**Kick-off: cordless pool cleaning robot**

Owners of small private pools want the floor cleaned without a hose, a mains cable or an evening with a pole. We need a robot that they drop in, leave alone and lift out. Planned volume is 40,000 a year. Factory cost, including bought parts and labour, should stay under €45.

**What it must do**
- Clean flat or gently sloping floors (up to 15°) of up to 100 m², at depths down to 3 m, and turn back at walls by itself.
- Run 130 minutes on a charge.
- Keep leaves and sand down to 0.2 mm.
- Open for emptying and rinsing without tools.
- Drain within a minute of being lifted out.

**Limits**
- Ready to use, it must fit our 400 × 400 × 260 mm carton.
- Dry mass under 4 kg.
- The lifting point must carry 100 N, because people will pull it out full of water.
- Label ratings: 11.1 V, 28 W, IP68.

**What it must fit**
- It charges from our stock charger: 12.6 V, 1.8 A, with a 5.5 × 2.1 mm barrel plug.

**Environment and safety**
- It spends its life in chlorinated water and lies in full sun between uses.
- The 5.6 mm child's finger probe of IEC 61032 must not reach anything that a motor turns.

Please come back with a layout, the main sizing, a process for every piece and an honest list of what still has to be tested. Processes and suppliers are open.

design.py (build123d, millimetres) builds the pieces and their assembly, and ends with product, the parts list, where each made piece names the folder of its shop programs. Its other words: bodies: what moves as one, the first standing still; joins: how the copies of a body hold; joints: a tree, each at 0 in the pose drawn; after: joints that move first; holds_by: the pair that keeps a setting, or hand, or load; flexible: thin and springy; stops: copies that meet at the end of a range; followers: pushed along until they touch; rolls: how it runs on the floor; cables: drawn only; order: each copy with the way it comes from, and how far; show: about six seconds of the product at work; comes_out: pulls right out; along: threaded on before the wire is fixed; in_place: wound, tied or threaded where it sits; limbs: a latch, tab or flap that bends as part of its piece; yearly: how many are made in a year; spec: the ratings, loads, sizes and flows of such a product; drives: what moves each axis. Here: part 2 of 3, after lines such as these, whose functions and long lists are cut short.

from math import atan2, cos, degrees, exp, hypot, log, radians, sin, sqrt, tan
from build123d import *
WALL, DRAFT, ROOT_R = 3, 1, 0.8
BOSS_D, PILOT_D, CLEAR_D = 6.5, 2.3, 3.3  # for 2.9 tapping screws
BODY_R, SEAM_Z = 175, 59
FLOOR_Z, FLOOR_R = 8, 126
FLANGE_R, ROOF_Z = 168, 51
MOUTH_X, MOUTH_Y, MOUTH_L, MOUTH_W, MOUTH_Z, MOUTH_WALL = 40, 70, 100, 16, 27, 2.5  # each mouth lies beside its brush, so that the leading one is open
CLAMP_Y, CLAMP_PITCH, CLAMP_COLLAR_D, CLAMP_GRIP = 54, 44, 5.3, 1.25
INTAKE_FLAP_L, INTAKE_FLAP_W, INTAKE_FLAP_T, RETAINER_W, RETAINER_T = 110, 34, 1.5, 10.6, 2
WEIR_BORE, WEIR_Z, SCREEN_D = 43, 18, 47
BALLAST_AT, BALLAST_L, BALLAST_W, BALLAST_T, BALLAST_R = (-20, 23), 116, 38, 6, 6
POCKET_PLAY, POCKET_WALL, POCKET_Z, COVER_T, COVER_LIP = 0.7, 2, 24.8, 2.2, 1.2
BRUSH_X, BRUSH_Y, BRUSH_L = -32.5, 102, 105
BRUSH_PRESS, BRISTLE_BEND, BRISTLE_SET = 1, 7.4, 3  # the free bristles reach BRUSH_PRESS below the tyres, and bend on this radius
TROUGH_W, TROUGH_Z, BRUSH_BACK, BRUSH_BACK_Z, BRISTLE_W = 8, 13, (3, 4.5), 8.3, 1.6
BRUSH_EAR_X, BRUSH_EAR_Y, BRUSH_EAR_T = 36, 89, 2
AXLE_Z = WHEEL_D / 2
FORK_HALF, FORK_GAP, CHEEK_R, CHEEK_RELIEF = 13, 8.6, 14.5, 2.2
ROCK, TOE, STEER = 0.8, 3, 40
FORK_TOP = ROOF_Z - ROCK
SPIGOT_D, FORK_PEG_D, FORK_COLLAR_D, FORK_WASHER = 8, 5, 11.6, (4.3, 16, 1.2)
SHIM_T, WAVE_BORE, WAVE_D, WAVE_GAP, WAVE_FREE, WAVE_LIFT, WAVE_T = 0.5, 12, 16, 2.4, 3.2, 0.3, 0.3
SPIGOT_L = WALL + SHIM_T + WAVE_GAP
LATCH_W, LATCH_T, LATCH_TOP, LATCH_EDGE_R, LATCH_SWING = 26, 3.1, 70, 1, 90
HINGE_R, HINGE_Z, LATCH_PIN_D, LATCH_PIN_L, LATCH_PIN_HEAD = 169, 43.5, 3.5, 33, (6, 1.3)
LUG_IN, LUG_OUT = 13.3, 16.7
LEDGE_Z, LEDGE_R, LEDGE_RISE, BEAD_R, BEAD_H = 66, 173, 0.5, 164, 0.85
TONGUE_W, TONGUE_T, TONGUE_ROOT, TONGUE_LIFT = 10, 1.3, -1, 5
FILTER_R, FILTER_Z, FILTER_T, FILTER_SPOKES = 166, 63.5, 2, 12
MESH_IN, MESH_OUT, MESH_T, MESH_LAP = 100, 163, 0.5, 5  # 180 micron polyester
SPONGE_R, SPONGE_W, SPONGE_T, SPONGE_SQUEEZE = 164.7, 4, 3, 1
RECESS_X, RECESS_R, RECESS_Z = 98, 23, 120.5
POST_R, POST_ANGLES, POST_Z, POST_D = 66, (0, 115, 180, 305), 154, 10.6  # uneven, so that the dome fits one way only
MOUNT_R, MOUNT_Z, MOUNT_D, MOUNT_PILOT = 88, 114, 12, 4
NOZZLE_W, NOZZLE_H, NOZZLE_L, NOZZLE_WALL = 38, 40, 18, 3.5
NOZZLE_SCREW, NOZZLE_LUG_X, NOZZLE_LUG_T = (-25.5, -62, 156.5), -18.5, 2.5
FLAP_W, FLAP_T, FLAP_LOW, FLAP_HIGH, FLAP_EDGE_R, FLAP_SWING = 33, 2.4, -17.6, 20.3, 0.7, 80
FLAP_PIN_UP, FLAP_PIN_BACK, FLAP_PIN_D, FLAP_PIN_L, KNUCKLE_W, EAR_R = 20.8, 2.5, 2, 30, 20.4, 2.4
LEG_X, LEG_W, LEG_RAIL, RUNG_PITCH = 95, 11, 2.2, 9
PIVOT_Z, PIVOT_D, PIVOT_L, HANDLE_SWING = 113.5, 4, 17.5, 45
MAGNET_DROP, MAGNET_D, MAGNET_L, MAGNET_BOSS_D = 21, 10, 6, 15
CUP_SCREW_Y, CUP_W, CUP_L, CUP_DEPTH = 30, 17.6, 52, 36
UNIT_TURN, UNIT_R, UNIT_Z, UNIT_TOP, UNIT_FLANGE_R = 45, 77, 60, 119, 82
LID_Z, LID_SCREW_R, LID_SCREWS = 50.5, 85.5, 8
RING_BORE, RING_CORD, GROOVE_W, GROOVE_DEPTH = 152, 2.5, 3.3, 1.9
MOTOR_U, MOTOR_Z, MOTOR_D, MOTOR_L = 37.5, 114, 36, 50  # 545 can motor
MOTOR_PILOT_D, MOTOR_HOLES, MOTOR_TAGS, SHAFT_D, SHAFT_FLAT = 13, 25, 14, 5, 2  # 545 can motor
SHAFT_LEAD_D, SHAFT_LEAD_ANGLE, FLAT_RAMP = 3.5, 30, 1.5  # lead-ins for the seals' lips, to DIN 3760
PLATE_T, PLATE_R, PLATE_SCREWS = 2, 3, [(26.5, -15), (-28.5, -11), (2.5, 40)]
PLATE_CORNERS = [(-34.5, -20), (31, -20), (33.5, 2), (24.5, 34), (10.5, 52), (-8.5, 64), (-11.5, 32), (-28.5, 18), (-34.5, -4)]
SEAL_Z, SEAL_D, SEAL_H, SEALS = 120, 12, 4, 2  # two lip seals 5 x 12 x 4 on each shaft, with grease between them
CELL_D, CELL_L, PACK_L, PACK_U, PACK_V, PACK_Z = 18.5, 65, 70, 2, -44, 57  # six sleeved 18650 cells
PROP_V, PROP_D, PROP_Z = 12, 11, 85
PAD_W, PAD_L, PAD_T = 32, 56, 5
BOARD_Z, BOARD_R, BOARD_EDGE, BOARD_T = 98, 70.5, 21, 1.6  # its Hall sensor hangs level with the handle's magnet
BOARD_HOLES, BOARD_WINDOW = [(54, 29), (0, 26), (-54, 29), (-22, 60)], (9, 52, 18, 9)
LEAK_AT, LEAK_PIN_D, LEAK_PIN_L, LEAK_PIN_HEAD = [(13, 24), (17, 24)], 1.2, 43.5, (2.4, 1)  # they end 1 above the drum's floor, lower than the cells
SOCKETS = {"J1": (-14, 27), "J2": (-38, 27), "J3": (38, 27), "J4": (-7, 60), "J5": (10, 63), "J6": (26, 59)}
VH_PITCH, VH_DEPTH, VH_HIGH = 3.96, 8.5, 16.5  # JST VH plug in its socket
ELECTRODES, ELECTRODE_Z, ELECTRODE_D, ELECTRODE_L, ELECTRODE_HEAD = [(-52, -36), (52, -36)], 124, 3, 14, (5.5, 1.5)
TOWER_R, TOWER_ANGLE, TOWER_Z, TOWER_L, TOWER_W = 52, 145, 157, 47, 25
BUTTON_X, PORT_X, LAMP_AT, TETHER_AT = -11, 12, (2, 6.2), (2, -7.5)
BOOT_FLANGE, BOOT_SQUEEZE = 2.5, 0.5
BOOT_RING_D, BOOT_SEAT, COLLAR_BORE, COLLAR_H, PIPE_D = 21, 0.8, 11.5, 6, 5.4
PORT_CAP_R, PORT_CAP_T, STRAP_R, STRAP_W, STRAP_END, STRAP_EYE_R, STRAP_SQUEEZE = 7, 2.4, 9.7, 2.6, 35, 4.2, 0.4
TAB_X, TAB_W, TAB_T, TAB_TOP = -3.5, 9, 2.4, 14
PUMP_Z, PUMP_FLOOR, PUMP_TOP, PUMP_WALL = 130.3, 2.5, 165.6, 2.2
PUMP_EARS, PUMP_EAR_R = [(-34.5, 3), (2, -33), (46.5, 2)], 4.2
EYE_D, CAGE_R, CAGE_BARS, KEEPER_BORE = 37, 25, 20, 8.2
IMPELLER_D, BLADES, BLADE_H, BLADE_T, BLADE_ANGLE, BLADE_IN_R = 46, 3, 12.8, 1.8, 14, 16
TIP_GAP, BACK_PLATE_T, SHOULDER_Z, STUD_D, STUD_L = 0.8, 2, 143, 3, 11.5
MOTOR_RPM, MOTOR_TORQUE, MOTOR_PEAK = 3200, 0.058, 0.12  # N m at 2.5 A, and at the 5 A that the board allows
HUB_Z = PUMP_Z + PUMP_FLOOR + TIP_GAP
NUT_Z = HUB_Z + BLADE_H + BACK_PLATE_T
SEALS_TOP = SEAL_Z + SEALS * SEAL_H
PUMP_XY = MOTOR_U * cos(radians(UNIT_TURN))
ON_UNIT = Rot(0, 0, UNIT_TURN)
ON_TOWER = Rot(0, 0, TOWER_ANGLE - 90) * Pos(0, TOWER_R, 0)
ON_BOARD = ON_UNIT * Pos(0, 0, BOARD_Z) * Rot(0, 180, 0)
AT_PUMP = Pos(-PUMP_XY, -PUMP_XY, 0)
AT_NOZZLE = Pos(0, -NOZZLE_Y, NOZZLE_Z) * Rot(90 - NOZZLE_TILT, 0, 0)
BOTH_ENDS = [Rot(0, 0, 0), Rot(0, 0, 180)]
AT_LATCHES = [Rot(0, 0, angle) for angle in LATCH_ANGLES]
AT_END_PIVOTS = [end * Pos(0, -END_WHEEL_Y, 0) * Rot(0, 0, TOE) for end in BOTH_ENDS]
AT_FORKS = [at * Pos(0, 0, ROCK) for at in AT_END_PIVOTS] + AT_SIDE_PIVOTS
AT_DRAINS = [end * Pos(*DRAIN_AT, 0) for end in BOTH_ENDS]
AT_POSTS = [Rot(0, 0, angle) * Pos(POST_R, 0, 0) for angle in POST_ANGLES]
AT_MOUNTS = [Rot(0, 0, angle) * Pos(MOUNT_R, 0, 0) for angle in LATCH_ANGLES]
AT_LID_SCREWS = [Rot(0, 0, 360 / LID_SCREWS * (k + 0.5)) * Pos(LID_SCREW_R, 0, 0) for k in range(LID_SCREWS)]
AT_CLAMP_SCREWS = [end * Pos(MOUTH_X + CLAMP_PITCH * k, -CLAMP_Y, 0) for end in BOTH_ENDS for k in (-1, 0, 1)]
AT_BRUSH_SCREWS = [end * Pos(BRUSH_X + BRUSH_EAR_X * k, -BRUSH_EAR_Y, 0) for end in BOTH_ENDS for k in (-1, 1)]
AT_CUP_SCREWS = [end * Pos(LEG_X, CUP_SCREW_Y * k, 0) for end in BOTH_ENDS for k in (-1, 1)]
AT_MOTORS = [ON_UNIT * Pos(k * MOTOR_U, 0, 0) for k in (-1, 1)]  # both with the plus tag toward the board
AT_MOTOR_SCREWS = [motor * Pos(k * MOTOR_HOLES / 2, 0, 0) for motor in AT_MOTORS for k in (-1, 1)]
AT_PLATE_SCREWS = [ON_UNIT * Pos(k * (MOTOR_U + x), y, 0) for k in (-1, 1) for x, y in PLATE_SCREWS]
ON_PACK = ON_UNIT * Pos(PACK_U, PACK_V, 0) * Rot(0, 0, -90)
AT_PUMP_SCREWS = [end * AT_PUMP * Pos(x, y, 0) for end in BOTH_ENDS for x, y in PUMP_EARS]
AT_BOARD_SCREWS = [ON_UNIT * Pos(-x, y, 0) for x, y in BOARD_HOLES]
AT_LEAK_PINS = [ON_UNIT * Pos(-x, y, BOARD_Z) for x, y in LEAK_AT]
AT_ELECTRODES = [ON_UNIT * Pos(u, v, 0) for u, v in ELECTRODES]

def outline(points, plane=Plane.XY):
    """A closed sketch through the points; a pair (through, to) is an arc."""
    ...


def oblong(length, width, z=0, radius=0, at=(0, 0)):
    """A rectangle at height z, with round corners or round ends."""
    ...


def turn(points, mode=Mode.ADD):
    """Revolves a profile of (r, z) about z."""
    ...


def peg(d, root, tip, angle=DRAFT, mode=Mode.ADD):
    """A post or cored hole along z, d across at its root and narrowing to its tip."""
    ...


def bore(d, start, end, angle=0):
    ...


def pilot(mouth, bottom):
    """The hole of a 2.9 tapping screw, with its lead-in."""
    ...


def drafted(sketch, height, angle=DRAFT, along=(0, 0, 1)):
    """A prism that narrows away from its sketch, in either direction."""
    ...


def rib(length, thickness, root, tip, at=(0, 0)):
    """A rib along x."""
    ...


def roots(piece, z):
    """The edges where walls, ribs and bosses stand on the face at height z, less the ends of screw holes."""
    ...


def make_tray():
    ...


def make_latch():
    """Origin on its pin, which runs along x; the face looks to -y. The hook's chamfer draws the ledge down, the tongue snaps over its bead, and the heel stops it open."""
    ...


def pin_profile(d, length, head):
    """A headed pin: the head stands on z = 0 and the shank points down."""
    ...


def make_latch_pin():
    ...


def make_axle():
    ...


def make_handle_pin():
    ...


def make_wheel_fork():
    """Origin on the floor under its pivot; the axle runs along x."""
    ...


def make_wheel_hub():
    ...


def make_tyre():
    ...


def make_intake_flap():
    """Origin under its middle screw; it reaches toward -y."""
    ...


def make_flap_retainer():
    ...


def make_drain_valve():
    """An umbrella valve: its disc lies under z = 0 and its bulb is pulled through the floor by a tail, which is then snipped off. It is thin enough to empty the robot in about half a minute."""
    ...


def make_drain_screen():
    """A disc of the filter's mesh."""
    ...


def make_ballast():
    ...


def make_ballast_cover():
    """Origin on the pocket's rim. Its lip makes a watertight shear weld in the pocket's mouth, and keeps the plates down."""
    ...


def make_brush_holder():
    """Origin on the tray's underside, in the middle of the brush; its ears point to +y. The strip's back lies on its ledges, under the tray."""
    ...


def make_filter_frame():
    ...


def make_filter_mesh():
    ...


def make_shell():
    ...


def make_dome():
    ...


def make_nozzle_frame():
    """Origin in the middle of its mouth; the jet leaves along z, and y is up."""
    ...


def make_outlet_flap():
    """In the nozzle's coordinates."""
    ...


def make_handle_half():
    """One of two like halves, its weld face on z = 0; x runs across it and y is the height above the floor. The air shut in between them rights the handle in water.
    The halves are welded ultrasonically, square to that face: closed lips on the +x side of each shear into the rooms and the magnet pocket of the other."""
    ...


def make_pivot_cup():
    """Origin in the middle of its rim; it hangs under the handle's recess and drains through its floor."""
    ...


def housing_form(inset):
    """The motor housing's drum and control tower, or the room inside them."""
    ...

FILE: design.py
def cradle(root, tip, meet):
    """Ribs round the pack, and half of the wall that parts it from the motors."""
    with BuildPart() as ribs:
        with Locations(ON_PACK):
            with GridLocations(0, PACK_L + 2.6, 1, 2):
                add(rib(22, 2, root, tip))
            with Locations(Pos(CELL_D + 1.3, 0, 0) * Rot(0, 0, 90)):
                add(rib(22, 2, root, tip))
            with Locations(Pos(-CELL_D - 1.3, 0, 0) * Rot(0, 0, 90)):
                add(rib(PACK_L + 16, 2, root, meet))
    return ribs.part


def prop(root, tip):
    """Half of the post by which lid and roof bear on each other under 3 m of water."""
    with Locations(ON_UNIT * Pos(0, PROP_V, 0)):
        peg(PROP_D, root, tip)
        bore(PROP_D - 4.4, tip, root, DRAFT)


def lid_ear():
    root = UNIT_FLANGE_R - LID_SCREW_R - 1.5
    return outline([(root, -4.5), (0, -4.5), ((4.5, 0), (0, 4.5)), (root, 4.5)], Plane.XY.offset(UNIT_Z))


def make_motor_housing():
    ceiling, flange, socket = UNIT_TOP - WALL, UNIT_Z + 3.5, MOUNT_Z + MOUNT_PILOT
    with BuildPart() as housing:
        add(housing_form(0))
        peg(2 * UNIT_FLANGE_R, UNIT_Z, flange)
        with Locations(AT_LID_SCREWS):
            add(drafted(lid_ear(), flange - UNIT_Z))
            peg(BOSS_D + 0.6, UNIT_Z, UNIT_Z + 13.5)
            add(rib(LID_SCREW_R - UNIT_R, 2.2, UNIT_Z, UNIT_Z + 12, ((UNIT_R - LID_SCREW_R) / 2 - 1.5, 0)))
            pilot(UNIT_Z, UNIT_Z + 11.5)
        # screw tunnels that hang it from the shell, whose bosses enter their chamfered sockets
        with Locations(AT_MOUNTS):
            peg(MOUNT_D + 0.6, UNIT_Z, socket, 0.6)
            bore(BOSS_D + 1.1, socket, MOUNT_Z, DRAFT)
            bore(BOSS_D + 2.7, socket, socket - 1.6, 30)
            add(rib(MOUNT_R - UNIT_R + 1, 2.6, UNIT_Z, MOUNT_Z - 3, ((UNIT_R - MOUNT_R) / 2 - 2.5, 0)))
            bore(MOUNT_D - 3.8, UNIT_Z, MOUNT_Z - WALL - 1.5, 0.6)
            bore(CLEAR_D + 0.2, MOUNT_Z - WALL - 1.5, MOUNT_Z)
        add(housing_form(WALL), mode=Mode.SUBTRACT)
        # seal seats in line with the motors' pilots, and blisters over their screws' heads
        with Locations(AT_MOTOR_SCREWS):
            peg(11.6, UNIT_TOP - 1, UNIT_TOP + 2.4, 5)
        with Locations(AT_MOTORS):
            peg(SEAL_D + 6, UNIT_TOP - 1, SEALS_TOP + 0.7)
            bore(SEAL_D, SEAL_Z, SEALS_TOP + 0.7)
            bore(SEAL_D + 0.8, SEALS_TOP + 0.7, SEALS_TOP, 30)
            bore(SHAFT_D + 2, ceiling, SEAL_Z)
            bore(MOTOR_PILOT_D + 0.2, ceiling, SEAL_Z - 1.3)
            bore(MOTOR_PILOT_D + 1.2, ceiling, ceiling + 0.5, 45)
        with Locations(AT_MOTOR_SCREWS):
            bore(6.6, ceiling, ceiling + 2.8)
        # blind bosses: no screw passes into the dry room
        with Locations(AT_PLATE_SCREWS):
            peg(BOSS_D, UNIT_TOP - 1, ceiling + 10.2)
            pilot(ceiling, ceiling + 8.2)
        with Locations(AT_PUMP_SCREWS):
            peg(BOSS_D + 0.5, UNIT_TOP - 1, PUMP_Z)
            pilot(PUMP_Z, UNIT_TOP + 0.5)
        with Locations(AT_BOARD_SCREWS):
            peg(BOSS_D + 0.4, ceiling + 1, BOARD_Z)
            pilot(BOARD_Z, ceiling)
        # the electrodes stand far apart on posts, from which the water runs off
        with Locations(AT_ELECTRODES):
            peg(ELECTRODE_D + 4.4, UNIT_TOP - 1, ELECTRODE_Z)
            bore(ELECTRODE_D + 0.35, ceiling, ELECTRODE_Z, 0.55)
        add(cradle(ceiling + 1, ceiling - 16, PROP_Z + 0.3))
        prop(ceiling, PROP_Z + 0.1)
        fillet(roots(housing, ceiling).filter_by(lambda edge: all((edge.center() - at.position).length > hypot(ceiling, MOTOR_D / 2) for at in AT_MOTORS)), 0.6)
        # control face: button, charging socket in its collar, lamp, and the blind boss for the cap's tether
        with Locations(ON_TOWER * Pos(BUTTON_X, 0, 0)):
            bore(7.2, TOWER_Z - WALL, TOWER_Z)
            bore(BOOT_RING_D + 0.25, TOWER_Z - BOOT_SEAT, TOWER_Z)
        with Locations(ON_TOWER * Pos(PORT_X, 0, 0)):
            peg(COLLAR_BORE + 4, TOWER_Z - 1, TOWER_Z + COLLAR_H)
            bore(COLLAR_BORE, TOWER_Z + COLLAR_H, TOWER_Z, 0.6)
            bore(8.2, TOWER_Z - WALL, TOWER_Z)
        with Locations(ON_TOWER * Pos(*LAMP_AT, 0)):
            bore(PIPE_D + 0.2, TOWER_Z - WALL, TOWER_Z)
        with Locations(ON_TOWER * Pos(*TETHER_AT, 0)):
            peg(BOSS_D + 0.2, TOWER_Z - 1, TOWER_Z + COLLAR_H)
            peg(BOSS_D, TOWER_Z - 1, TOWER_Z - WALL - 1.5)
            pilot(TOWER_Z + COLLAR_H, TOWER_Z - 2.2)
    return housing.part


def make_housing_lid():
    flange, spigot, groove = UNIT_Z - 4.3, UNIT_R - WALL - 0.3, (RING_BORE + RING_CORD - GROOVE_W) / 2
    with BuildPart() as lid:
        turn([(0, LID_Z), (spigot - 1.2, LID_Z), (spigot + 0.6, LID_Z + 1.8), (spigot + 0.7, flange), (UNIT_FLANGE_R - 0.1, flange), (UNIT_FLANGE_R, UNIT_Z),
              (groove + GROOVE_W, UNIT_Z), (groove + GROOVE_W, UNIT_Z - GROOVE_DEPTH), (groove, UNIT_Z - GROOVE_DEPTH), (groove, UNIT_Z),
              (spigot, UNIT_Z), (spigot - 0.1, UNIT_Z + 2.3), (spigot - 0.8, UNIT_Z + 3), (spigot - 2.1, UNIT_Z + 3), (spigot - 2.4, LID_Z + WALL), (0, LID_Z + WALL)])
        with Locations(AT_LID_SCREWS):
            add(drafted(lid_ear(), -WALL))
            bore(CLEAR_D, UNIT_Z - WALL, UNIT_Z)
        add(cradle(LID_Z + 2, LID_Z + 19, PROP_Z - 0.3))
        prop(LID_Z + WALL, PROP_Z - 0.1)
        fillet(roots(lid, LID_Z + WALL), ROOT_R)
    return lid.part


def make_motor_plate():
    """Origin on the motor's axis. It spreads the motor's heat over the housing's roof; the front one is the same blank turned over."""
    with BuildPart() as plate:
        with BuildSketch():
            add(outline(PLATE_CORNERS))
            fillet(vertices(), PLATE_R)
            for d, at in plate_holes():
                with Locations(at):
                    Circle(d / 2, mode=Mode.SUBTRACT)
        extrude(amount=PLATE_T)
    return plate.part


def plate_holes():
    """For the motor's pilot, for the screws, and for one of the board's bosses."""
    u, v = BOARD_HOLES[0]
    return [(MOTOR_PILOT_D + 0.2, (0, 0)), *((3.4, at) for at in [(MOTOR_HOLES / 2, 0), (-MOTOR_HOLES / 2, 0), *PLATE_SCREWS]), (BOSS_D + 2.5, (u - MOTOR_U, v))]


def volute(grow, z):
    """The front pump's spiral and duct round its impeller, seen from above."""
    duct = NOZZLE_W / 2 - NOZZLE_WALL - 0.2
    with BuildSketch(Plane.XY.offset(z)) as plan:
        add(outline([(PUMP_XY - duct, -22.8), ((-8, -24.8), (-27.5, 0)), ((-20.5, 20.5), (0, 31)), ((24.2, 24.2), (39.5, 0)), (PUMP_XY + duct, -40), (PUMP_XY + duct, -60), (PUMP_XY - duct, -60)]))
        if grow:
            offset(amount=grow, kind=Kind.INTERSECTION)
    return plan.sketch


def behind_nozzle():
    """The plane on which the duct meets the nozzle frame, in the pump's coordinates."""
    return Plane(AT_PUMP.inverse() * AT_NOZZLE * Pos(0, 0, -NOZZLE_L))


def pump_ears(z):
    with BuildSketch(Plane.XY.offset(z)) as ears:
        for x, y in PUMP_EARS:
            with Locations(Location((x, y), Vector(1, 0).get_signed_angle(Vector(x, y), Vector(0, 0, 1)))):
                with Locations((-3, 0)):
                    SlotOverall(2 * PUMP_EAR_R + 6, 2 * PUMP_EAR_R)
    return ears.sketch


def make_inlet_guard():
    """Origin on the front pump's axis: the volute's floor, with the eye and a cage of bars under it."""
    top = PUMP_Z + PUMP_FLOOR
    with BuildPart() as guard:
        extrude(volute(PUMP_WALL, PUMP_Z), PUMP_FLOOR)
        extrude(pump_ears(PUMP_Z), PUMP_FLOOR)
        split(bisect_by=behind_nozzle(), keep=Keep.BOTTOM)
        with PolarLocations(CAGE_R, CAGE_BARS):
            add(rib(2.6, 2.4, PUMP_Z, UNIT_TOP + 0.3))
        bore(EYE_D, PUMP_Z, top)
        bore(EYE_D + 3, PUMP_Z, PUMP_Z + 1.5, 45)
        # a collar on three spokes keeps the shaft seals in their seat
        with PolarLocations((EYE_D + KEEPER_BORE) / 4 + 2, 3, 90):
            add(rib((EYE_D - KEEPER_BORE) / 2 + 1.6, 1.8, top, SEALS_TOP + 1.1))
        peg(SEAL_D - 0.6, top, SEALS_TOP + 0.3)
        bore(KEEPER_BORE, SEALS_TOP + 0.3, top, DRAFT)
        with Locations(PUMP_EARS):
            peg(5.4, top, top + 1.5, 5)
            bore(CLEAR_D + 0.1, top + 1.5, PUMP_Z, DRAFT)
    return guard.part


def make_pump_casing():
    foot = PUMP_Z + PUMP_FLOOR
    with BuildPart() as casing:
        add(drafted(volute(PUMP_WALL + 0.3, foot), PUMP_TOP - foot, 0.6))
        extrude(pump_ears(foot), WALL)
        add(drafted(volute(0.3, foot), PUMP_TOP - PUMP_WALL - foot, 0.6), mode=Mode.SUBTRACT)
        split(bisect_by=behind_nozzle(), keep=Keep.BOTTOM)
        with Locations(PUMP_EARS):
            bore(5.6, foot, foot + 1.6, 5)
            bore(CLEAR_D, foot, foot + WALL)
    return casing.part


def blade_point(share, inset=0):
    """A point on the spiral that a blade follows, from its nose (0) to the rim (1)."""
    growth = share * log((IMPELLER_D / 2 - 0.2) / BLADE_IN_R)
    r, angle = BLADE_IN_R * exp(growth) - inset, growth / tan(radians(BLADE_ANGLE))
    return r * cos(angle), r * sin(angle)


def make_impeller():
    """Turns clockwise seen from above; the swept-back blades hang from its back plate. The nut clamps it on the shaft's cone, and the flat drives it."""
    r, under = IMPELLER_D / 2, HUB_Z + BLADE_H
    blade = outline([blade_point(0), (blade_point(0.5), blade_point(1)), blade_point(0.94, BLADE_T), (blade_point(0.5, BLADE_T), blade_point(0.06, BLADE_T))], Plane.XY.offset(under))
    with BuildPart() as seat:
        with BuildSketch(Plane.XY.offset(HUB_Z)) as keyed:
            Circle(SHAFT_D / 2 + 0.15)
            with Locations((SHAFT_FLAT + 0.15, 0)):
                Rectangle(2, SHAFT_D, align=(Align.MIN, Align.CENTER), mode=Mode.SUBTRACT)
        add(drafted(keyed.sketch, SHOULDER_Z - HUB_Z, 0.55))
        peg(SHAFT_LEAD_D + 2 * (SHOULDER_Z - HUB_Z) * tan(radians(SHAFT_LEAD_ANGLE)), HUB_Z, SHOULDER_Z, SHAFT_LEAD_ANGLE, Mode.INTERSECT)
    with BuildPart() as impeller:
        turn([(0, HUB_Z), (4.6, HUB_Z), (4.8, under - 1), (5.8, under), (r, under), (r, NUT_Z), (0, NUT_Z)])
        with PolarLocations(0, BLADES):
            add(drafted(blade, -BLADE_H, 0.75))
        add(seat.part, mode=Mode.SUBTRACT)
        bore(STUD_D + 0.2, SHOULDER_Z, NUT_Z)
    return impeller.part


def make_main_board():
    """The parts stand on its +z side, which looks down in the robot."""
    x, y, length, width = BOARD_WINDOW
    with BuildPart() as board:
        with BuildSketch():
            add(outline(board_edge()))
            with Locations(BOARD_HOLES):
                Circle(1.6, mode=Mode.SUBTRACT)
            with Locations(LEAK_AT):
                Circle(LEAK_PIN_D / 2 + 0.1, mode=Mode.SUBTRACT)
            with Locations((x, y)):
                SlotOverall(length, width, mode=Mode.SUBTRACT)
            # pins of the JST VH power sockets
            for name, pins in (("J1", 3), ("J2", 2), ("J3", 2)):
                with Locations(SOCKETS[name]):
                    with GridLocations(VH_PITCH, 0, pins, 1):
                        Circle(0.85, mode=Mode.SUBTRACT)
        extrude(amount=BOARD_T)
    return board.part


def board_edge():
    x = 62
    y = sqrt(BOARD_R ** 2 - x ** 2)
    return [(-x, BOARD_EDGE), (x, BOARD_EDGE), (x, y), ((0, BOARD_R), (-x, y))]


def make_button_boot():
    with BuildPart() as boot:
        turn([(6.1, 0), (8.4, 0), (8.4, BOOT_FLANGE), (7.1, BOOT_FLANGE), (6.8, 6.4), ((5.8, 8.7), (3.5, 9.8)), (0, 9.8), (0, 8.1), (3.3, 8.1), ((5, 7.6), (5.8, 6.2))])
    return boot.part


def make_boot_ring():
    r, under = BOOT_RING_D / 2, BOOT_FLANGE - BOOT_SQUEEZE
    with BuildPart() as ring:
        turn([(9.05, 0), (r, 0), (r, under + 1.2), (r - 0.6, under + 1.8), (7.4, under + 1.8), (7.4, under), (9.05, under)])
    return ring.part


def make_port_cap():
    """Origin on the rim of the socket's collar. Finger and thumb pinch its upright tab; its tether curls round it, 25 mm free, to an eye under a screw's head."""
    eye = Vector(TETHER_AT[0] - PORT_X, TETHER_AT[1])
    start, half, neck = degrees(atan2(eye.Y, eye.X)), TAB_T / 2, TAB_TOP - 3.4
    tab = outline([(-half, PORT_CAP_T), (half, PORT_CAP_T), (half, neck), ((half + 0.6, neck + 2), (0, TAB_TOP)), ((-half - 0.6, neck + 2), (-half, neck))], Plane.XZ)
    with BuildPart() as cap:
        with BuildSketch():
            Circle(PORT_CAP_R)
            SlotArc(Edge.make_circle(STRAP_R, start_angle=start, end_angle=STRAP_END), STRAP_W)
            with PolarLocations(PORT_CAP_R + 0.5, 1, STRAP_END - 5):
                RectangleRounded(5, 4, 1)
            with Locations(eye):
                Circle(STRAP_EYE_R)
                Circle(1.45, mode=Mode.SUBTRACT)
        extrude(amount=PORT_CAP_T)
        extrude(Pos(TAB_X, 0, 0) * tab, TAB_W / 2, both=True)
        turn([(3.6, 0), (3.7, -3.6), (COLLAR_BORE / 2 - 0.4, -3.6), (COLLAR_BORE / 2 + 0.4, -2.4), (COLLAR_BORE / 2 + 0.4, 0)])
    return cap.part


def make_light_pipe():
    """Origin under its head; the lamp sits in the pocket below."""
    with BuildPart() as pipe:
        turn([(1.58, -4.2), (PIPE_D / 2 - 0.08, -4.2), (PIPE_D / 2, 0), (3.4, 0), (3.4, 1), (2.4, 1.9), (0, 1.9), (0, 0.1), (1.5, 0.1)])
    return pipe.part


def make_electrode():
    with BuildPart() as electrode:
        turn(pin_profile(ELECTRODE_D, ELECTRODE_L, ELECTRODE_HEAD))
    return electrode.part


def make_foam_pad():
    with BuildPart() as pad:
        extrude(oblong(PAD_W, PAD_L, 0, 3), PAD_T)
    return pad.part


# ---------------------------------------------------------------- bought parts

def pan_screw(d, length, head, high, point):
    with BuildPart() as screw:
        turn([(0, -length), (d * (0.1 if point > 1 else 0.38), -length), (d / 2, point - length), (d / 2, 0), (head / 2, 0), (head / 2, 0.55 * high), (0.33 * head, high), (0, high)])
        with BuildSketch(Plane.XY.offset(high)):
            Rectangle(0.55 * head, 0.14 * head)
            Rectangle(0.14 * head, 0.55 * head)
        extrude(amount=-0.55 * high, mode=Mode.SUBTRACT)
    return screw.part


def washer(inside, outside, thickness):
    with BuildPart() as ring:
        peg(outside, 0, thickness, 0)
        bore(inside, 0, thickness)
    return ring.part


def make_wave_spring():
    """Four turns of strip, crest on crest; it is drawn 0.1 into each of its seats."""
    turns, half_waves = 4, 7
    pitch, step_angle = (WAVE_GAP + 0.2) / turns, radians(90 / half_waves)
    levels = [min(k // half_waves, turns - 1) * pitch + k % 2 * (pitch - WAVE_T - 0.04) for k in range(turns * half_waves + 1)]
    heights = [low + (high - low) * (1 - cos(radians(45 * step))) / 2 for low, high in zip(levels, levels[1:]) for step in range(4)] + levels[-1:]
    rims = [Edge.make_spline([(r * cos(step_angle * k), r * sin(step_angle * k), z - 0.1) for k, z in enumerate(heights)]) for r in (WAVE_BORE / 2, WAVE_D / 2)]
    with BuildPart() as spring:
        extrude(Face.make_surface_from_curves(*rims), WAVE_T, dir=(0, 0, 1))
    return spring.part


def dowel(d, length, lead):
    with BuildPart() as pin:
        peg(d, 0, length, 0)
        chamfer(pin.edges().filter_by(GeomType.CIRCLE), lead)
    return pin.part


def make_flap_pin():
    """Three grooves swell its middle third, which bites in the nozzle's knuckle."""
    with BuildPart() as pin:
        add(dowel(FLAP_PIN_D, FLAP_PIN_L, 0.2))
        with BuildSketch(Plane.XY.offset(FLAP_PIN_L / 3)):
            with PolarLocations(FLAP_PIN_D / 2, 3):
                Rectangle(0.3, 0.3, rotation=45)
        extrude(amount=FLAP_PIN_L / 3, mode=Mode.SUBTRACT)
    return pin.part


def make_impeller_nut():
    with BuildPart() as nut:
        with BuildSketch():
            RegularPolygon(2.75, 6, major_radius=False)
        extrude(amount=2.4)
        turn([(0, 2.4), (2.6, 2.4), (2.2, 4), (0, 4)])
        bore(STUD_D, 0, 4)
    return nut.part


def make_motor():
    """Origin on its front face: can, pilot, rear bearing boss and two solder tags. The +y tag is plus, and turns the shaft clockwise seen from its end."""
    with BuildPart() as motor:
        peg(MOTOR_D, 0, -MOTOR_L, 0)
        fillet(motor.edges().filter_by(GeomType.CIRCLE), 1.2)
        peg(MOTOR_PILOT_D, 0, 4.5, 0)
        peg(MOTOR_PILOT_D, -MOTOR_L, -MOTOR_L - 3.5, 0)
        with GridLocations(0, 2 * MOTOR_TAGS, 1, 2):
            add(drafted(oblong(0.6, 3.5, -MOTOR_L), -5, 0))
        with GridLocations(MOTOR_HOLES, 0, 2, 1):
            bore(3, 0, -5)
        bore(SHAFT_D + 0.06, 4.5, -MOTOR_L - 3.5)
    return motor.part


def make_motor_rotor():
    """The polished stainless shaft. A cone leads the seals on from its M3 end, and the impeller's flat runs out in a ramp."""
    flat, neck, r, stud = HUB_Z - MOTOR_Z - 1, SHOULDER_Z - MOTOR_Z, SHAFT_D / 2, STUD_D / 2
    cone = (SHAFT_D - SHAFT_LEAD_D) / 2 / tan(radians(SHAFT_LEAD_ANGLE))
    with BuildPart() as rotor:
        turn([(0, -MOTOR_L - 4), (r, -MOTOR_L - 4), (r, neck - cone), (SHAFT_LEAD_D / 2, neck), (stud, neck), (stud, neck + STUD_L - 0.4), (stud - 0.3, neck + STUD_L), (0, neck + STUD_L)])
        extrude(outline([(2 * r - SHAFT_FLAT, flat - 2 * FLAT_RAMP), (2 * r - SHAFT_FLAT, neck), (SHAFT_FLAT, neck), (SHAFT_FLAT, flat)], Plane.XZ), r, both=True, mode=Mode.SUBTRACT)
    return rotor.part


def make_shaft_seal():
    r, lip = SEAL_D / 2, SHAFT_D / 2
    with BuildPart() as seal:
        turn([(lip + 0.5, 0), (r - 0.3, 0), (r + 0.12, 0.6), (r + 0.12, SEAL_H), (r - 1, SEAL_H), (r - 1, 1.2), (lip + 1.6, 1.2), (lip + 1.5, SEAL_H - 0.5), (lip + 0.4, SEAL_H - 0.5), (lip - 0.04, SEAL_H - 1.2), (lip + 0.5, 1.5)])
    return seal.part


def make_filter_seal():
    """A sponge strip, laid in a ring."""
    with BuildPart() as ring:
        peg(2 * SPONGE_R + SPONGE_W, 0, SPONGE_T, 0)
        bore(2 * SPONGE_R - SPONGE_W, 0, SPONGE_T)
    return ring.part


def make_lid_ring():
    with BuildPart() as ring:
        Torus((RING_BORE + RING_CORD) / 2, RING_CORD / 2)
    return ring.part


def make_battery():
    """Two columns of three cells in a sleeve; the protection board lies across their +y ends."""
    with BuildPart() as pack:
        with BuildSketch(Plane.XZ.offset(PACK_L / 2)):
            with Locations((0, 1.5 * CELL_D)):
                with GridLocations(CELL_D, CELL_D, 2, 3):
                    Circle(CELL_D / 2)
                Rectangle(2 * CELL_D - 3, 2 * CELL_D)
                Rectangle(CELL_D, 3 * CELL_D - 3)
        extrude(amount=-CELL_L - 1)
        with BuildSketch(Plane.XZ.offset(-PACK_L / 2)):
            with Locations((0, 1.5 * CELL_D)):
                RectangleRounded(2 * CELL_D - 4, 3 * CELL_D - 4, 7)
        extrude(amount=PACK_L - CELL_L)
    return pack.part


def make_desiccant():
    with BuildPart() as sachet:
        extrude(oblong(20, 28, 0, 3), 6)
        fillet(sachet.edges().group_by(Axis.Z)[-1], 2.5)
    return sachet.part


def make_brush_back():
    """The channel in which a strip's bristles are set; it lies above z = 0."""
    width, depth = BRUSH_BACK
    with BuildPart() as back:
        extrude(oblong(BRUSH_L, width), depth)
        extrude(oblong(BRUSH_L, BRISTLE_W), BRISTLE_SET, mode=Mode.SUBTRACT)
    return back.part


def make_brush_strip():
    """The bristles as they stand on the floor. They are BRUSH_PRESS too long for it, bend below their holder, and press with about 0.3 N."""
    held = FLOOR_Z - BRUSH_EAR_T - BRUSH_BACK_Z
    with BuildPart() as strip:
        with BuildSketch(Plane.YZ.offset(-BRUSH_L / 2)):
            with Locations((BRISTLE_BEND, held)):
                Circle(BRISTLE_BEND + BRISTLE_W / 2)
                Circle(BRISTLE_BEND - BRISTLE_W / 2, mode=Mode.SUBTRACT)
                Rectangle(2 * BRISTLE_BEND, BRUSH_BACK_Z + held, align=(Align.MAX, Align.MAX), mode=Mode.INTERSECT)
            with Locations((0, held)):
                Rectangle(BRISTLE_W, BRISTLE_SET - held, align=(Align.CENTER, Align.MIN))
        extrude(amount=BRUSH_L)
    return strip.part


def make_switch():
    """Origin on the outer face of its panel."""
    shoulder = BOOT_SEAT - WALL
    with BuildPart() as switch:
        turn([(0, -14), (4.75, -14), (4.75, shoulder), (3.5, shoulder), (3.5, 3.5), (2, 3.5), (2, 8), (0, 8)])
        with GridLocations(4, 0, 2, 1):
            add(drafted(oblong(2, 0.6, -14), -5.1, 0))
    return switch.part


def make_switch_nut():
    with BuildPart() as nut:
        with BuildSketch():
            RegularPolygon(5, 6, major_radius=False)
            Circle(3.5, mode=Mode.SUBTRACT)
        extrude(amount=2)
    return nut.part


def make_charging_socket():
    with BuildPart() as jack:
        turn([(0, -9), (4, -9), (4, 0), (5, 0), (5, 2), (2.85, 2), (2.85, -7), (1, -7), (1, 1), (0, 1)])
        with GridLocations(0, 3, 1, 2):
            add(drafted(oblong(2, 0.5, -9), -4, 0))
    return jack.part


def make_leak_pin():
    """Its head lies on the board's upper side, and its shank hangs through the board."""
    with BuildPart() as pin:
        turn(pin_profile(LEAK_PIN_D, LEAK_PIN_L, LEAK_PIN_HEAD))
    return pin.part


def make_lamp():
    with BuildPart() as lamp:
        turn([(0, 0), (1.9, 0), (1.9, 1), (1.5, 1), (1.5, 3.66), ((1.06, 4.72), (0, 5.16))])
        extrude(oblong(3, 0.5), -4)
    return lamp.part


def plug(pins, pitch, depth, high):
    """A keyed board socket with its plug pushed home."""
    length = (pins - 1) * pitch + max(pitch, 3.9)
    with BuildPart() as pair:
        extrude(oblong(length, depth), 0.6 * high)
        extrude(oblong(length - 1, depth - 1.6, 0.6 * high), 0.4 * high)
        extrude(oblong(pitch, 0.8, 0.6 * high, at=(0, depth / 2 - 0.4)), 0.3 * high)
    return pair.part


DOWN = Rot(180, 0, 0)
AT_HINGES = [latch * Pos(0, -HINGE_R, HINGE_Z) for latch in AT_LATCHES]
AT_IMPELLERS = [end * AT_PUMP for end in BOTH_ENDS]
AT_NOZZLES = [end * AT_NOZZLE for end in BOTH_ENDS]
AT_BUTTON = ON_TOWER * Pos(BUTTON_X, 0, TOWER_Z - BOOT_SEAT)
AT_PORT = ON_TOWER * Pos(PORT_X, 0, TOWER_Z)
AT_LAMP = ON_TOWER * Pos(*LAMP_AT, TOWER_Z)
AT_SOCKETS = {name: ON_BOARD * Pos(x, y, BOARD_T) for name, (x, y) in SOCKETS.items()}
AT_PLATES = [ON_UNIT * Pos(-MOTOR_U, 0, MOTOR_Z + PLATE_T) * Rot(0, 180, 0), ON_UNIT * Pos(MOTOR_U, 0, MOTOR_Z)]

if __name__ == "__main__":
    screw, long_screw, fork_screw = pan_screw(2.9, 9.5, 5.5, 2.4, 2.3), pan_screw(2.9, 13, 5.5, 2.4, 2.3), pan_screw(3.5, 9.5, 6.6, 2.9, 2.8)
    motor_screw, shim, wave_spring, fork_washer = pan_screw(3, 6, 5.6, 2.4, 0.36), washer(WAVE_BORE, 18, SHIM_T), make_wave_spring(), washer(*FORK_WASHER)
    latch, latch_pin, axle, fork, hub, tyre = make_latch(), make_latch_pin(), make_axle(), make_wheel_fork(), make_wheel_hub(), make_tyre()
    intake_flap, retainer, valve, screen, ballast = make_intake_flap(), make_flap_retainer(), make_drain_valve(), make_drain_screen(), make_ballast()
    holder, back, strip, nozzle, flap, cup = make_brush_holder(), make_brush_back(), make_brush_strip(), make_nozzle_frame(), make_outlet_flap(), make_pivot_cup()
    motor, rotor, plate, seal, electrode, pad = make_motor(), make_motor_rotor(), make_motor_plate(), make_shaft_seal(), make_electrode(), make_foam_pad()
    guard, casing, impeller, nut, magnet = make_inlet_guard(), make_pump_casing(), make_impeller(), make_impeller_nut(), dowel(MAGNET_D, MAGNET_L, 0.2)
    flap_pin, handle_half, handle_pin, motor_plug, small_plug = make_flap_pin(), make_handle_half(), make_handle_pin(), plug(2, VH_PITCH, VH_DEPTH, VH_HIGH), plug(2, 2.5, 5.8, 9.8)
    along_x, floor, roof, leak_pin = Rot(0, 90, 0), FLOOR_Z + WALL, ROOF_Z + WALL, make_leak_pin()
    assembly = Compound(children=[
        Location() * make_tray(),  # Tray-1
        *[at * latch for at in AT_HINGES],  # Latch
        *[at * Rot(0, 90 * k, 0) * Pos(0, 0, LUG_OUT - 0.15) * latch_pin for at, k in zip(AT_HINGES, (-1, 1, -1, 1))],  # Latch pin
        *[at * fork for at in AT_FORKS],  # Wheel fork
        *[at * Pos(0, 0, AXLE_Z) * along_x * hub for at in AT_FORKS],  # Wheel hub
        *[at * Pos(0, 0, AXLE_Z) * along_x * tyre for at in AT_FORKS],  # Tyre
        *[at * Pos(FORK_HALF, 0, AXLE_Z) * along_x * axle for at in AT_FORKS],  # Axle
        *[at * Pos(0, 0, roof) * shim for at in AT_END_PIVOTS],  # Fork shim
        *[at * Pos(0, 0, roof + SHIM_T) * wave_spring for at in AT_END_PIVOTS],  # Wave spring
        *[at * Pos(0, 0, FORK_TOP + SPIGOT_L) * fork_washer for at in AT_FORKS],  # Fork washer
        *[at * Pos(0, 0, FORK_TOP + SPIGOT_L + FORK_WASHER[2]) * fork_screw for at in AT_FORKS],  # Fork screw
        *[end * Pos(MOUTH_X, -CLAMP_Y, MOUTH_Z) * intake_flap for end in BOTH_ENDS],  # Intake flap
        *[end * Pos(MOUTH_X, -CLAMP_Y, MOUTH_Z + CLAMP_GRIP) * retainer for end in BOTH_ENDS],  # Flap retainer
        *[at * Pos(0, 0, MOUTH_Z + CLAMP_GRIP + RETAINER_T) * long_screw for at in AT_CLAMP_SCREWS],  # Retainer screw
        *[at * Pos(0, 0, FLOOR_Z) * valve for at in AT_DRAINS],  # Drain valve
        *[at * Pos(0, 0, WEIR_Z) * screen for at in AT_DRAINS],  # Drain screen
        *[Pos(*BALLAST_AT, floor + k * BALLAST_T) * Rot(0, 0, 90) * ballast for k in (0, 1)],  # Ballast
        Pos(*BALLAST_AT, POCKET_Z) * make_ballast_cover(),  # Ballast cover-1
        *[end * Pos(BRUSH_X, -BRUSH_Y, FLOOR_Z) * holder for end in BOTH_ENDS],  # Brush holder
        *[end * Pos(BRUSH_X, -BRUSH_Y, BRUSH_BACK_Z) * back for end in BOTH_ENDS],  # Brush back
        *[end * Pos(BRUSH_X, -BRUSH_Y, BRUSH_BACK_Z) * strip for end in BOTH_ENDS],  # Brush strip

        *[at * Pos(0, 0, FLOOR_Z - BRUSH_EAR_T) * DOWN * screw for at in AT_BRUSH_SCREWS],  # Brush screw
        Pos(0, 0, roof) * make_filter_seal(),  # Filter seal-1
        Location() * make_filter_frame(),  # Filter frame-1
        Pos(0, 0, FILTER_Z - MESH_T) * make_filter_mesh(),  # Filter mesh-1
        Location() * make_shell(),  # Shell-1
        Location() * make_dome(),  # Dome-1
        *[at * Pos(0, 0, POST_Z - 2.5) * DOWN * long_screw for at in AT_POSTS],  # Dome screw
        *[at * nozzle for at in AT_NOZZLES],  # Nozzle frame
        *[end * Pos(NOZZLE_SCREW) * DOWN * Pos(0, 0, NOZZLE_LUG_T) * screw for end in BOTH_ENDS],  # Nozzle screw
        *[at * flap for at in AT_NOZZLES],  # Outlet flap
        *[at * Pos(-FLAP_PIN_L / 2, FLAP_PIN_UP, -FLAP_PIN_BACK) * along_x * flap_pin for at in AT_NOZZLES],  # Flap pin
        *[end * Rot(90, 0, 0) * handle_half for end in BOTH_ENDS],  # Handle half
        *[end * Pos(-LEG_X - MAGNET_L / 2, 0, PIVOT_Z - MAGNET_DROP) * along_x * magnet for end in BOTH_ENDS],  # Magnet
        *[end * Pos(LEG_X, 0, RECESS_Z - WALL) * cup for end in BOTH_ENDS],  # Pivot cup
        *[end * Pos(LEG_X - CUP_W / 2, 0, PIVOT_Z) * Rot(0, -90, 0) * handle_pin for end in BOTH_ENDS],  # Handle pin
        *[at * Pos(0, 0, RECESS_Z - 2 * WALL) * DOWN * screw for at in AT_CUP_SCREWS],  # Cup screw
        Location() * make_motor_housing(),  # Motor housing-1
        *[at * Pos(0, 0, MOUNT_Z - WALL - 1.5) * DOWN * long_screw for at in AT_MOUNTS],  # Mount screw
        Location() * make_housing_lid(),  # Housing lid-1
        Pos(0, 0, UNIT_Z - GROOVE_DEPTH / 2) * make_lid_ring(),  # Lid ring-1
        *[at * Pos(0, 0, UNIT_Z - WALL) * DOWN * long_screw for at in AT_LID_SCREWS],  # Lid screw
        *[at * Pos(0, 0, MOTOR_Z) * motor for at in AT_MOTORS],  # Motor
        *[at * Pos(0, 0, MOTOR_Z) * rotor for at in AT_IMPELLERS],  # Motor rotor
        *[at * plate for at in AT_PLATES],  # Motor plate
        *[at * Pos(0, 0, MOTOR_Z + PLATE_T) * motor_screw for at in AT_MOTOR_SCREWS],  # Motor screw
        *[at * Pos(0, 0, MOTOR_Z) * DOWN * screw for at in AT_PLATE_SCREWS],  # Plate screw
        *[at * Pos(0, 0, SEAL_Z + k * SEAL_H) * seal for k in range(SEALS) for at in AT_IMPELLERS],  # Shaft seal
        *[at * guard for at in AT_IMPELLERS],  # Inlet guard
        *[at * impeller for at in AT_IMPELLERS],  # Impeller
        *[at * Pos(0, 0, NUT_Z) * nut for at in AT_IMPELLERS],  # Impeller nut
        *[at * casing for at in AT_IMPELLERS],  # Pump casing
        *[at * Pos(0, 0, PUMP_Z + PUMP_FLOOR + WALL) * long_screw for at in AT_PUMP_SCREWS],  # Pump screw
        ON_PACK * Pos(0, 0, PACK_Z) * make_battery(),  # Battery-1
        *[ON_PACK * Pos(0, 0, z) * pad for z in (LID_Z + WALL, UNIT_TOP - WALL - PAD_T)],  # Foam pad
        ON_UNIT * Pos(-16, 44, LID_Z + WALL) * make_desiccant(),  # Desiccant-1
        ON_BOARD * make_main_board(),  # Main board-1
        *[at * Pos(0, 0, BOARD_Z - BOARD_T) * DOWN * screw for at in AT_BOARD_SCREWS],  # Board screw
        *[at * leak_pin for at in AT_LEAK_PINS],  # Leak pin
        AT_SOCKETS["J1"] * plug(3, VH_PITCH, VH_DEPTH, VH_HIGH),  # Battery plug-1
        *[AT_SOCKETS[name] * motor_plug for name in ("J3", "J2")],  # Motor plug
        AT_SOCKETS["J4"] * small_plug,  # Charge plug-1
        AT_SOCKETS["J5"] * plug(4, 2, 4.5, 8),  # Control plug-1
        AT_SOCKETS["J6"] * plug(2, 2, 4.5, 8),  # Electrode plug-1
        *[at * Pos(0, 0, ELECTRODE_Z) * electrode for at in AT_ELECTRODES],  # Electrode
        AT_BUTTON * make_switch(),  # Switch-1
        AT_BUTTON * make_switch_nut(),  # Switch nut-1
        AT_BUTTON * make_button_boot(),  # Button boot-1
        AT_BUTTON * make_boot_ring(),  # Boot ring-1
        AT_PORT * make_charging_socket(),  # Charging socket-1
        AT_PORT * Pos(0, 0, COLLAR_H) * make_port_cap(),  # Port cap-1
        ON_TOWER * Pos(*TETHER_AT, TOWER_Z + COLLAR_H + PORT_CAP_T - STRAP_SQUEEZE) * screw,  # Tether screw-1
        AT_LAMP * make_light_pipe(),  # Light pipe-1
        AT_LAMP * Pos(0, 0, -5.2) * make_lamp(),  # Lamp-1
    ])


def copies(name, *numbers):
    return [f"{name}-{n}" for n in numbers]


def each(name, count):
    return copies(name, *range(1, count + 1))


def spot(at, x=0, y=0, z=0):
    return [round(v, 3) for v in (at * Pos(x, y, z)).position]


def way(at, x=0, y=0, z=0):
    return [round(v, 4) for v in (at * Pos(x, y, z)).position - at.position]


def put(names, side, travel):
    return {"put": [names] if isinstance(names, str) else names, "from": side, "travel": travel}


def made(name, material, finish, **more):
    return {name: {"folder": name.lower().replace(" ", "_"), "material": material, "finish": finish, **more}}


def stainless(size):
    return {"bought": size, "material": "stainless steel 316", "finish": "stainless steel"}


def wire(d, colour, *stations):
    """A lead inside the sealed unit, through (u, v, z) and the way it runs there."""
    return {"d": d, "finish": f"{colour} plastic", "through": [["top", spot(ON_UNIT, *at), way(ON_UNIT, *along)] for at, along in stations]}


def in_unit(at, x=0, y=0, z=0):
    return spot(ON_UNIT.inverse() * at, x, y, z)


def from_plug(name, x, high):
    return in_unit(AT_SOCKETS[name], x, 0, high), FALL


def from_tower(terminal, lane, name, x, high):
    """From a terminal in the tower, down through the board's window and up into a plug."""
    window, socket = in_unit(ON_BOARD, BOARD_WINDOW[0] + lane, BOARD_WINDOW[1], BOARD_T + high), in_unit(AT_SOCKETS[name], x, 0, high)
    return [(terminal, FALL), ((*window[:2], UNIT_TOP - 4), FALL), (window, FALL), u_turn(window, socket), (socket, RISE)]


def u_turn(start, end):
    du, dv = end[0] - start[0], end[1] - start[1]
    span = hypot(du, dv)
    return (start[0] + du / 2, start[1] + dv / 2, min(start[2], end[2]) - span / 2), (du / span, dv / span, 0)


GREY, BLACK, TURQUOISE = "#57585c plastic", "#2e2f33 plastic", "#35f0ea plastic"
RISE, FALL, ABOVE, BELOW = (0, 0, 1), (0, 0, -1), [0, 0, 1], [0, 0, -1]
MOTOR = "brushed DC motor 545, 12 V 28 W, 3200 rpm, ball bearings, 5 mm stainless shaft"
BRUSH = f"nylon strip brush {BRUSH_L} long, one row of 0.08 bristles, {BRUSH_BACK_Z + BRUSH_PRESS} free"
WHEELS = ("front wheel", "rear wheel", "right wheel", "left wheel")
LATCHES_OPEN = {f"latch {n}": LATCH_SWING for n in (1, 2, 3, 4)}
ENDS = (("front", 1), ("rear", 2))
TAGS_Z = MOTOR_Z - MOTOR_L - 3

product = {
    "name": "Cordless pool floor cleaner",
    "yearly": 40000,
    "pieces": {
        **made("Tray", "ASA", BLACK), **made("Shell", "ASA", GREY), **made("Dome", "ASA", GREY), **made("Handle half", "PP-GF30", GREY),
        **made("Nozzle frame", "ASA", BLACK), **made("Outlet flap", "acetal (POM)", TURQUOISE), **made("Latch", "acetal (POM)", TURQUOISE),
        **made("Pivot cup", "acetal (POM)", BLACK), **made("Wheel fork", "ASA", BLACK), **made("Wheel hub", "acetal (POM)", BLACK), **made("Tyre", "TPE", "#3c3e43 rubber"),
        **made("Axle", "stainless steel 316", "stainless steel"), **made("Latch pin", "stainless steel 316", "stainless steel"), **made("Electrode", "stainless steel 316", "stainless steel"),
        **made("Handle pin", "stainless steel 316", "stainless steel"),
        **made("Filter frame", "PP", "light grey plastic"), **made("Filter mesh", "fabric", "white fabric"), **made("Drain screen", "fabric", "white fabric"),  # woven polyester whose 180 micron openings are not drawn
        **made("Intake flap", "silicone", "light grey rubber"), **made("Flap retainer", "ABS", BLACK), **made("Drain valve", "silicone", "light grey rubber"),
        **made("Ballast", "mild steel S235", "grey paint"), **made("Ballast cover", "ASA", BLACK), **made("Brush holder", "PP", BLACK),
        **made("Motor housing", "PC-ABS V0", "#c9ccc4 plastic"), **made("Housing lid", "PC-ABS V0", "#c9ccc4 plastic"), **made("Motor plate", "aluminium 5052-H32", "aluminium"),
        **made("Inlet guard", "PC", "clear"), **made("Pump casing", "ABS", "light grey plastic"), **made("Impeller", "PP-GF30", "#d8cba0 plastic"),
        **made("Main board", "FR4", "green plastic"), **made("Foam pad", "foam", "black foam"), **made("Light pipe", "PC", "clear"),
        **made("Button boot", "silicone", "black rubber"), **made("Boot ring", "PC-ABS V0", BLACK), **made("Port cap", "silicone", "black rubber"),
        "Motor": {"bought": MOTOR, "finish": "zinc steel", "material": "steel", "grams": 205,
                  "threads": [{"male": False, "d": 3, "pitch": 0.5, "from": [k * MOTOR_HOLES / 2, 0, 0], "to": [k * MOTOR_HOLES / 2, 0, -5]} for k in (-1, 1)]},
        "Motor rotor": {"bought": MOTOR, "finish": "stainless steel", "material": "stainless steel 316", "grams": 14,
                        "threads": [{"male": True, "d": STUD_D, "pitch": 0.5, "from": [0, 0, SHOULDER_Z - MOTOR_Z + STUD_L], "to": [0, 0, SHOULDER_Z - MOTOR_Z + 2]}]},
        "Shaft seal": {"bought": f"radial lip seal {SHAFT_D} x {SEAL_D} x {SEAL_H} FKM with stainless spring", "finish": "brown rubber", "material": "rubber FKM", "grams": 0.8},
        "Filter seal": {"bought": f"self-adhesive soft EPDM sponge strip {SPONGE_W} x {SPONGE_T}, cut to length", "finish": "black foam", "material": "foam", "grams": 1.5},
        "Lid ring": {"bought": f"ORING {RING_BORE}x{RING_CORD}", "material": "silicone", "finish": "red rubber"},
        "Battery": {"bought": "Li-ion battery pack 3S2P 18650, 11.1 V 6000 mAh, with protection board and thermistor", "finish": "blue plastic", "material": "PVC", "grams": 310},
        "Desiccant": {"bought": "silica gel sachet 3 g", "finish": "white paper", "material": "card", "grams": 3},
        "Brush back": {"bought": BRUSH, "finish": BLACK, "material": "PVC", "grams": 1.3},
        "Brush strip": {"bought": BRUSH, "finish": "#7d868c plastic", "material": "PA6", "flexible": True, "grams": 1},
        # stiff enough for 3 m of water, which press its boot with 3 N
        "Switch": {"bought": "momentary push switch 7 mm, 24 V 0.5 A, 10 N", "finish": "black plastic", "material": "PA6", "grams": 2,
                   "threads": [{"male": True, "d": 7, "pitch": 0.75, "from": [0, 0, 3.5], "to": [0, 0, BOOT_SEAT - WALL]}]},
        "Switch nut": {"bought": "panel nut M7 x 0.75", "finish": "chrome", "material": "brass C360", "grams": 0.8, "threads": [{"male": False, "d": 7, "pitch": 0.75, "from": [0, 0, 2], "to": [0, 0, 0]}]},
        "Charging socket": {"bought": "sealed DC socket 5.5 x 2.1 for potting, gold-plated, 3 A", "finish": "black plastic", "material": "PBT-GF30", "grams": 1},
        "Lamp": {"bought": "LED 3", "finish": "blue plastic"},
        "Magnet": {"bought": f"MAGNET {MAGNET_D}x{MAGNET_L}"},
        "Leak pin": {"bought": f"headed solder pin {LEAK_PIN_D} x {LEAK_PIN_L}, tinned brass", "finish": "chrome", "material": "brass C360", "grams": 0.4},
        # each socket is drawn as one piece with its plug
        **{name: {"bought": f"JST {kind} keyed connector, socket and plug", "finish": "white plastic", "material": "PA6", "grams": grams} for name, kind, grams in (
            ("Battery plug", "VH 3-pin 10 A", 2), ("Motor plug", "VH 2-pin 10 A", 1.5), ("Charge plug", "XH 2-pin 3 A", 0.6), ("Control plug", "PH 4-pin 2 A", 0.5), ("Electrode plug", "PH 2-pin 2 A", 0.3))},
        "Flap pin": {**stainless(f"grooved pin ISO 8742 {FLAP_PIN_D} x {FLAP_PIN_L}"), "grams": 0.7},
        "Fork shim": {**stainless(f"shim ring DIN 988 {WAVE_BORE} x 18 x {SHIM_T}"), "grams": 0.6},
        "Wave spring": {**stainless(f"crest-to-crest wave spring {WAVE_BORE} x {WAVE_D} x {WAVE_T}, free height {WAVE_FREE}, 40 N at {WAVE_GAP}"), "flexible": True, "grams": 0.8},
        "Fork washer": {**stainless("fender washer M4, {} x {} x {}".format(*FORK_WASHER)), "grams": 1.8},
        "Fork screw": stainless("TAPPING 3.5x9.5"), "Motor screw": {"bought": "ISO7045 M3x6"}, "Impeller nut": stainless("ISO10511 M3"),  # the motor screws have a locking patch
        **{f"{name} screw": stainless("TAPPING 2.9x9.5") for name in ("Brush", "Cup", "Plate", "Board", "Nozzle", "Tether")},
        **{f"{name} screw": stainless("TAPPING 2.9x13") for name in ("Retainer", "Dome", "Mount", "Lid", "Pump")},
    },
    "bodies": {
        "tray": ["Tray-1"],
        **{f"{end} fork": [f"{name}-{n}" for name in ("Wheel fork", "Axle", "Fork washer", "Fork screw")] for end, n in ENDS},
        **{wheel: [f"Wheel hub-{n}", f"Tyre-{n}"] for n, wheel in enumerate(WHEELS, 1)},
        **{f"latch {n}": [f"Latch-{n}"] for n in (1, 2, 3, 4)},
        "top": [copy for name, count in (
            ("Shell", 1), ("Dome", 1), ("Dome screw", 4), ("Nozzle frame", 2), ("Nozzle screw", 2), ("Flap pin", 2), ("Pivot cup", 2), ("Handle pin", 2), ("Cup screw", 4), ("Motor housing", 1), ("Mount screw", 4),
            ("Housing lid", 1), ("Lid ring", 1), ("Lid screw", LID_SCREWS), ("Motor", 2), ("Motor plate", 2), ("Motor screw", 4), ("Plate screw", 6), ("Shaft seal", 4), ("Inlet guard", 2),
            ("Pump casing", 2), ("Pump screw", 6), ("Battery", 1), ("Foam pad", 2), ("Desiccant", 1), ("Main board", 1), ("Board screw", 4), ("Battery plug", 1), ("Motor plug", 2),
            ("Charge plug", 1), ("Control plug", 1), ("Electrode plug", 1), ("Leak pin", 2), ("Electrode", 2), ("Switch", 1), ("Switch nut", 1), ("Button boot", 1), ("Boot ring", 1), ("Charging socket", 1), ("Port cap", 1),
            ("Tether screw", 1), ("Light pipe", 1), ("Lamp", 1)) for copy in each(name, count)],
        "handle": [*each("Handle half", 2), *each("Magnet", 2)],
        **{f"{end} flap": [f"Outlet flap-{n}"] for end, n in ENDS},
        **{f"{end} impeller": [f"Motor rotor-{n}", f"Impeller-{n}", f"Impeller nut-{n}"] for end, n in ENDS},
    },
    "joins": [
        *[[f"Latch pin-{n}", "Tray-1", "press"] for n in (1, 2, 3, 4)],
        *[[f"Axle-{n}", f"Wheel fork-{n}", "press"] for n in (1, 2, 3, 4)],
        *[[f"Tyre-{n}", f"Wheel hub-{n}", "overmould"] for n in (1, 2, 3, 4)],
        *[[f"Shaft seal-{n}", "Motor housing-1", "press"] for n in (1, 2, 3, 4)],
        *[join for n in (1, 2) for join in (
            [f"Drain valve-{n}", "Tray-1", "snap"], [f"Flap pin-{n}", f"Nozzle frame-{n}", "press"],
            [f"Handle pin-{n}", f"Pivot cup-{n}", "press"], [f"Electrode-{n}", "Motor housing-1", "glue"], [f"Motor plug-{n}", "Main board-1", "solder"],
            [f"Leak pin-{n}", "Main board-1", "solder"])],
        # only the sockets are soldered, and their plugs pull out
        *[[f"{name} plug-1", "Main board-1", "solder"] for name in ("Battery", "Charge", "Control", "Electrode")],
        # the filter lies loose on its seal until the shell's ribs come down on its rim
        ["Filter frame-1", "Filter mesh-1", "overmould"], ["Filter frame-1", "Filter seal-1", "rests"], ["Port cap-1", "Motor housing-1", "press"],
        # ultrasonic welds, drawn without the beads and the 0.2 of interference that melt away
        ["Handle half-1", "Handle half-2", "weld"], ["Boot ring-1", "Motor housing-1", "weld"], ["Ballast cover-1", "Tray-1", "weld"],
        *[[screen, "Tray-1", "weld"] for screen in each("Drain screen", 2)],
        *[[f"Brush strip-{n}", f"Brush back-{n}", "glue"] for n in (1, 2)],
        ["Charging socket-1", "Motor housing-1", "glue"], ["Light pipe-1", "Motor housing-1", "glue"], ["Lamp-1", "Light pipe-1", "glue"],
        # the sachet is taped down and the pads and the sponge strip are self-adhesive
        ["Desiccant-1", "Housing lid-1", "glue"], ["Foam pad-1", "Housing lid-1", "glue"], ["Foam pad-2", "Motor housing-1", "glue"], ["Filter seal-1", "Tray-1", "glue"],
    ],
    "joints": [
        *[{"name": f"{end} steering", "type": "hinge", "on": "tray", "moves": f"{end} fork", "at": spot(AT_FORKS[n - 1], z=FORK_TOP), "axis": ABOVE, "range": [0, STEER],
           "holds_by": [f"Wave spring-{n}", f"Fork washer-{n}"]} for end, n in ENDS],
        *[{"name": wheel, "type": "hinge", "on": on, "moves": wheel, "at": spot(at, z=AXLE_Z), "axis": way(at, x=k)}
          for wheel, on, at, k in zip(WHEELS, ("front fork", "rear fork", "tray", "tray"), AT_FORKS, (1, -1, 1, 1))],
        *[{"name": f"latch {n}", "type": "hinge", "on": "tray", "moves": f"latch {n}", "at": spot(at), "axis": way(at, x=1), "range": [0, LATCH_SWING],
           "holds_by": [f"Latch-{n}", "Shell-1"]} for n, at in enumerate(AT_HINGES, 1)],
        # the top half is set on by hand and lifts right off, in any way once it is clear of the tray's tongue
        {"name": "lift top", "type": "slide", "on": "tray", "moves": "top", "at": [0, 0, SEAM_Z], "axis": ABOVE, "range": [0, 60], "comes_out": True, "after": LATCHES_OPEN, "holds_by": "hand"},
        # drag leans the handle while the robot travels, and its air rights it at a wall; out of the water it falls to a stop
        {"name": "handle", "type": "hinge", "on": "top", "moves": "handle", "at": [0, 0, PIVOT_Z], "axis": [1, 0, 0], "range": [-HANDLE_SWING, HANDLE_SWING], "holds_by": "load"},
        *[{"name": f"{end} flap", "type": "hinge", "on": "top", "moves": f"{end} flap", "at": spot(AT_NOZZLES[n - 1], 0, FLAP_PIN_UP, -FLAP_PIN_BACK), "axis": way(AT_NOZZLES[n - 1], x=-1),
           "range": [0, FLAP_SWING], "holds_by": "load"} for end, n in ENDS],
        *[{"name": f"{end} impeller", "type": "hinge", "on": "top", "moves": f"{end} impeller", "at": spot(AT_IMPELLERS[n - 1], z=NUT_Z), "axis": BELOW} for end, n in ENDS],
    ],
    "stops": [
        *[{"joint": f"{end} steering", "at": at, "between": [f"Wheel fork-{n}", "Tray-1"]} for end, n in ENDS for at in (0, STEER)],
        *[{"joint": f"latch {n}", "at": at, "between": [f"Latch-{n}", other]} for n in (1, 2, 3, 4) for at, other in ((0, "Shell-1"), (LATCH_SWING, "Tray-1"))],
        *[{"joint": f"{end} flap", "at": at, "between": [f"Outlet flap-{n}", f"Nozzle frame-{n}"]} for end, n in ENDS for at in (0, FLAP_SWING)],
        *[{"joint": "handle", "at": k * HANDLE_SWING, "between": [f"Handle half-{n}", "Shell-1"]} for n, k in ((1, 1), (2, -1))],
        {"joint": "lift top", "at": 0, "between": ["Shell-1", "Tray-1"]},
    ],
    # the latch's whole plate springs with its tongue, and an intake flap bends along all its width
    "limbs": [
        *[{"name": f"tongue {n}", "of": f"Latch-{n}", "box": [[-LATCH_W, TONGUE_ROOT + 0.1, LEDGE_Z - HINGE_Z - 1], [LATCH_W, 10, LATCH_TOP]],
           "at": spot(at, 0, TONGUE_ROOT, LEDGE_Z + BEAD_H + TONGUE_T / 2 - HINGE_Z), "axis": way(at, x=1), "range": [0, TONGUE_LIFT]} for n, at in enumerate(AT_HINGES, 1)],
        *[{"name": f"{end} intake", "of": f"Intake flap-{n}", "box": [[-INTAKE_FLAP_L, -INTAKE_FLAP_W, -1], [INTAKE_FLAP_L, CLAMP_Y - MOUTH_Y + MOUTH_W / 2, 3]],
           "at": spot(BOTH_ENDS[n - 1], MOUTH_X, MOUTH_W / 2 - MOUTH_Y, MOUTH_Z + INTAKE_FLAP_T / 2), "axis": way(BOTH_ENDS[n - 1], x=-1), "range": [0, 45]} for end, n in ENDS],
    ],
    "followers": [{"joint": f"tongue {n}", "between": [f"tongue {n}", "Shell-1"], "toward": -1} for n in (1, 2, 3, 4)],
    "drives": [{"joint": f"{end} impeller", "by": [f"Motor-{n}", f"Motor rotor-{n}"], "rated": MOTOR_TORQUE, "peak": MOTOR_PEAK, "speed": 6 * MOTOR_RPM, "brake": False} for end, n in ENDS],
    # the wheels are free: the jet of the running pump pushes the robot
    "rolls": {"along": [0, 1, 0], "wheels": [[wheel, f"Tyre-{n}"] for n, wheel in enumerate(WHEELS, 1)]},
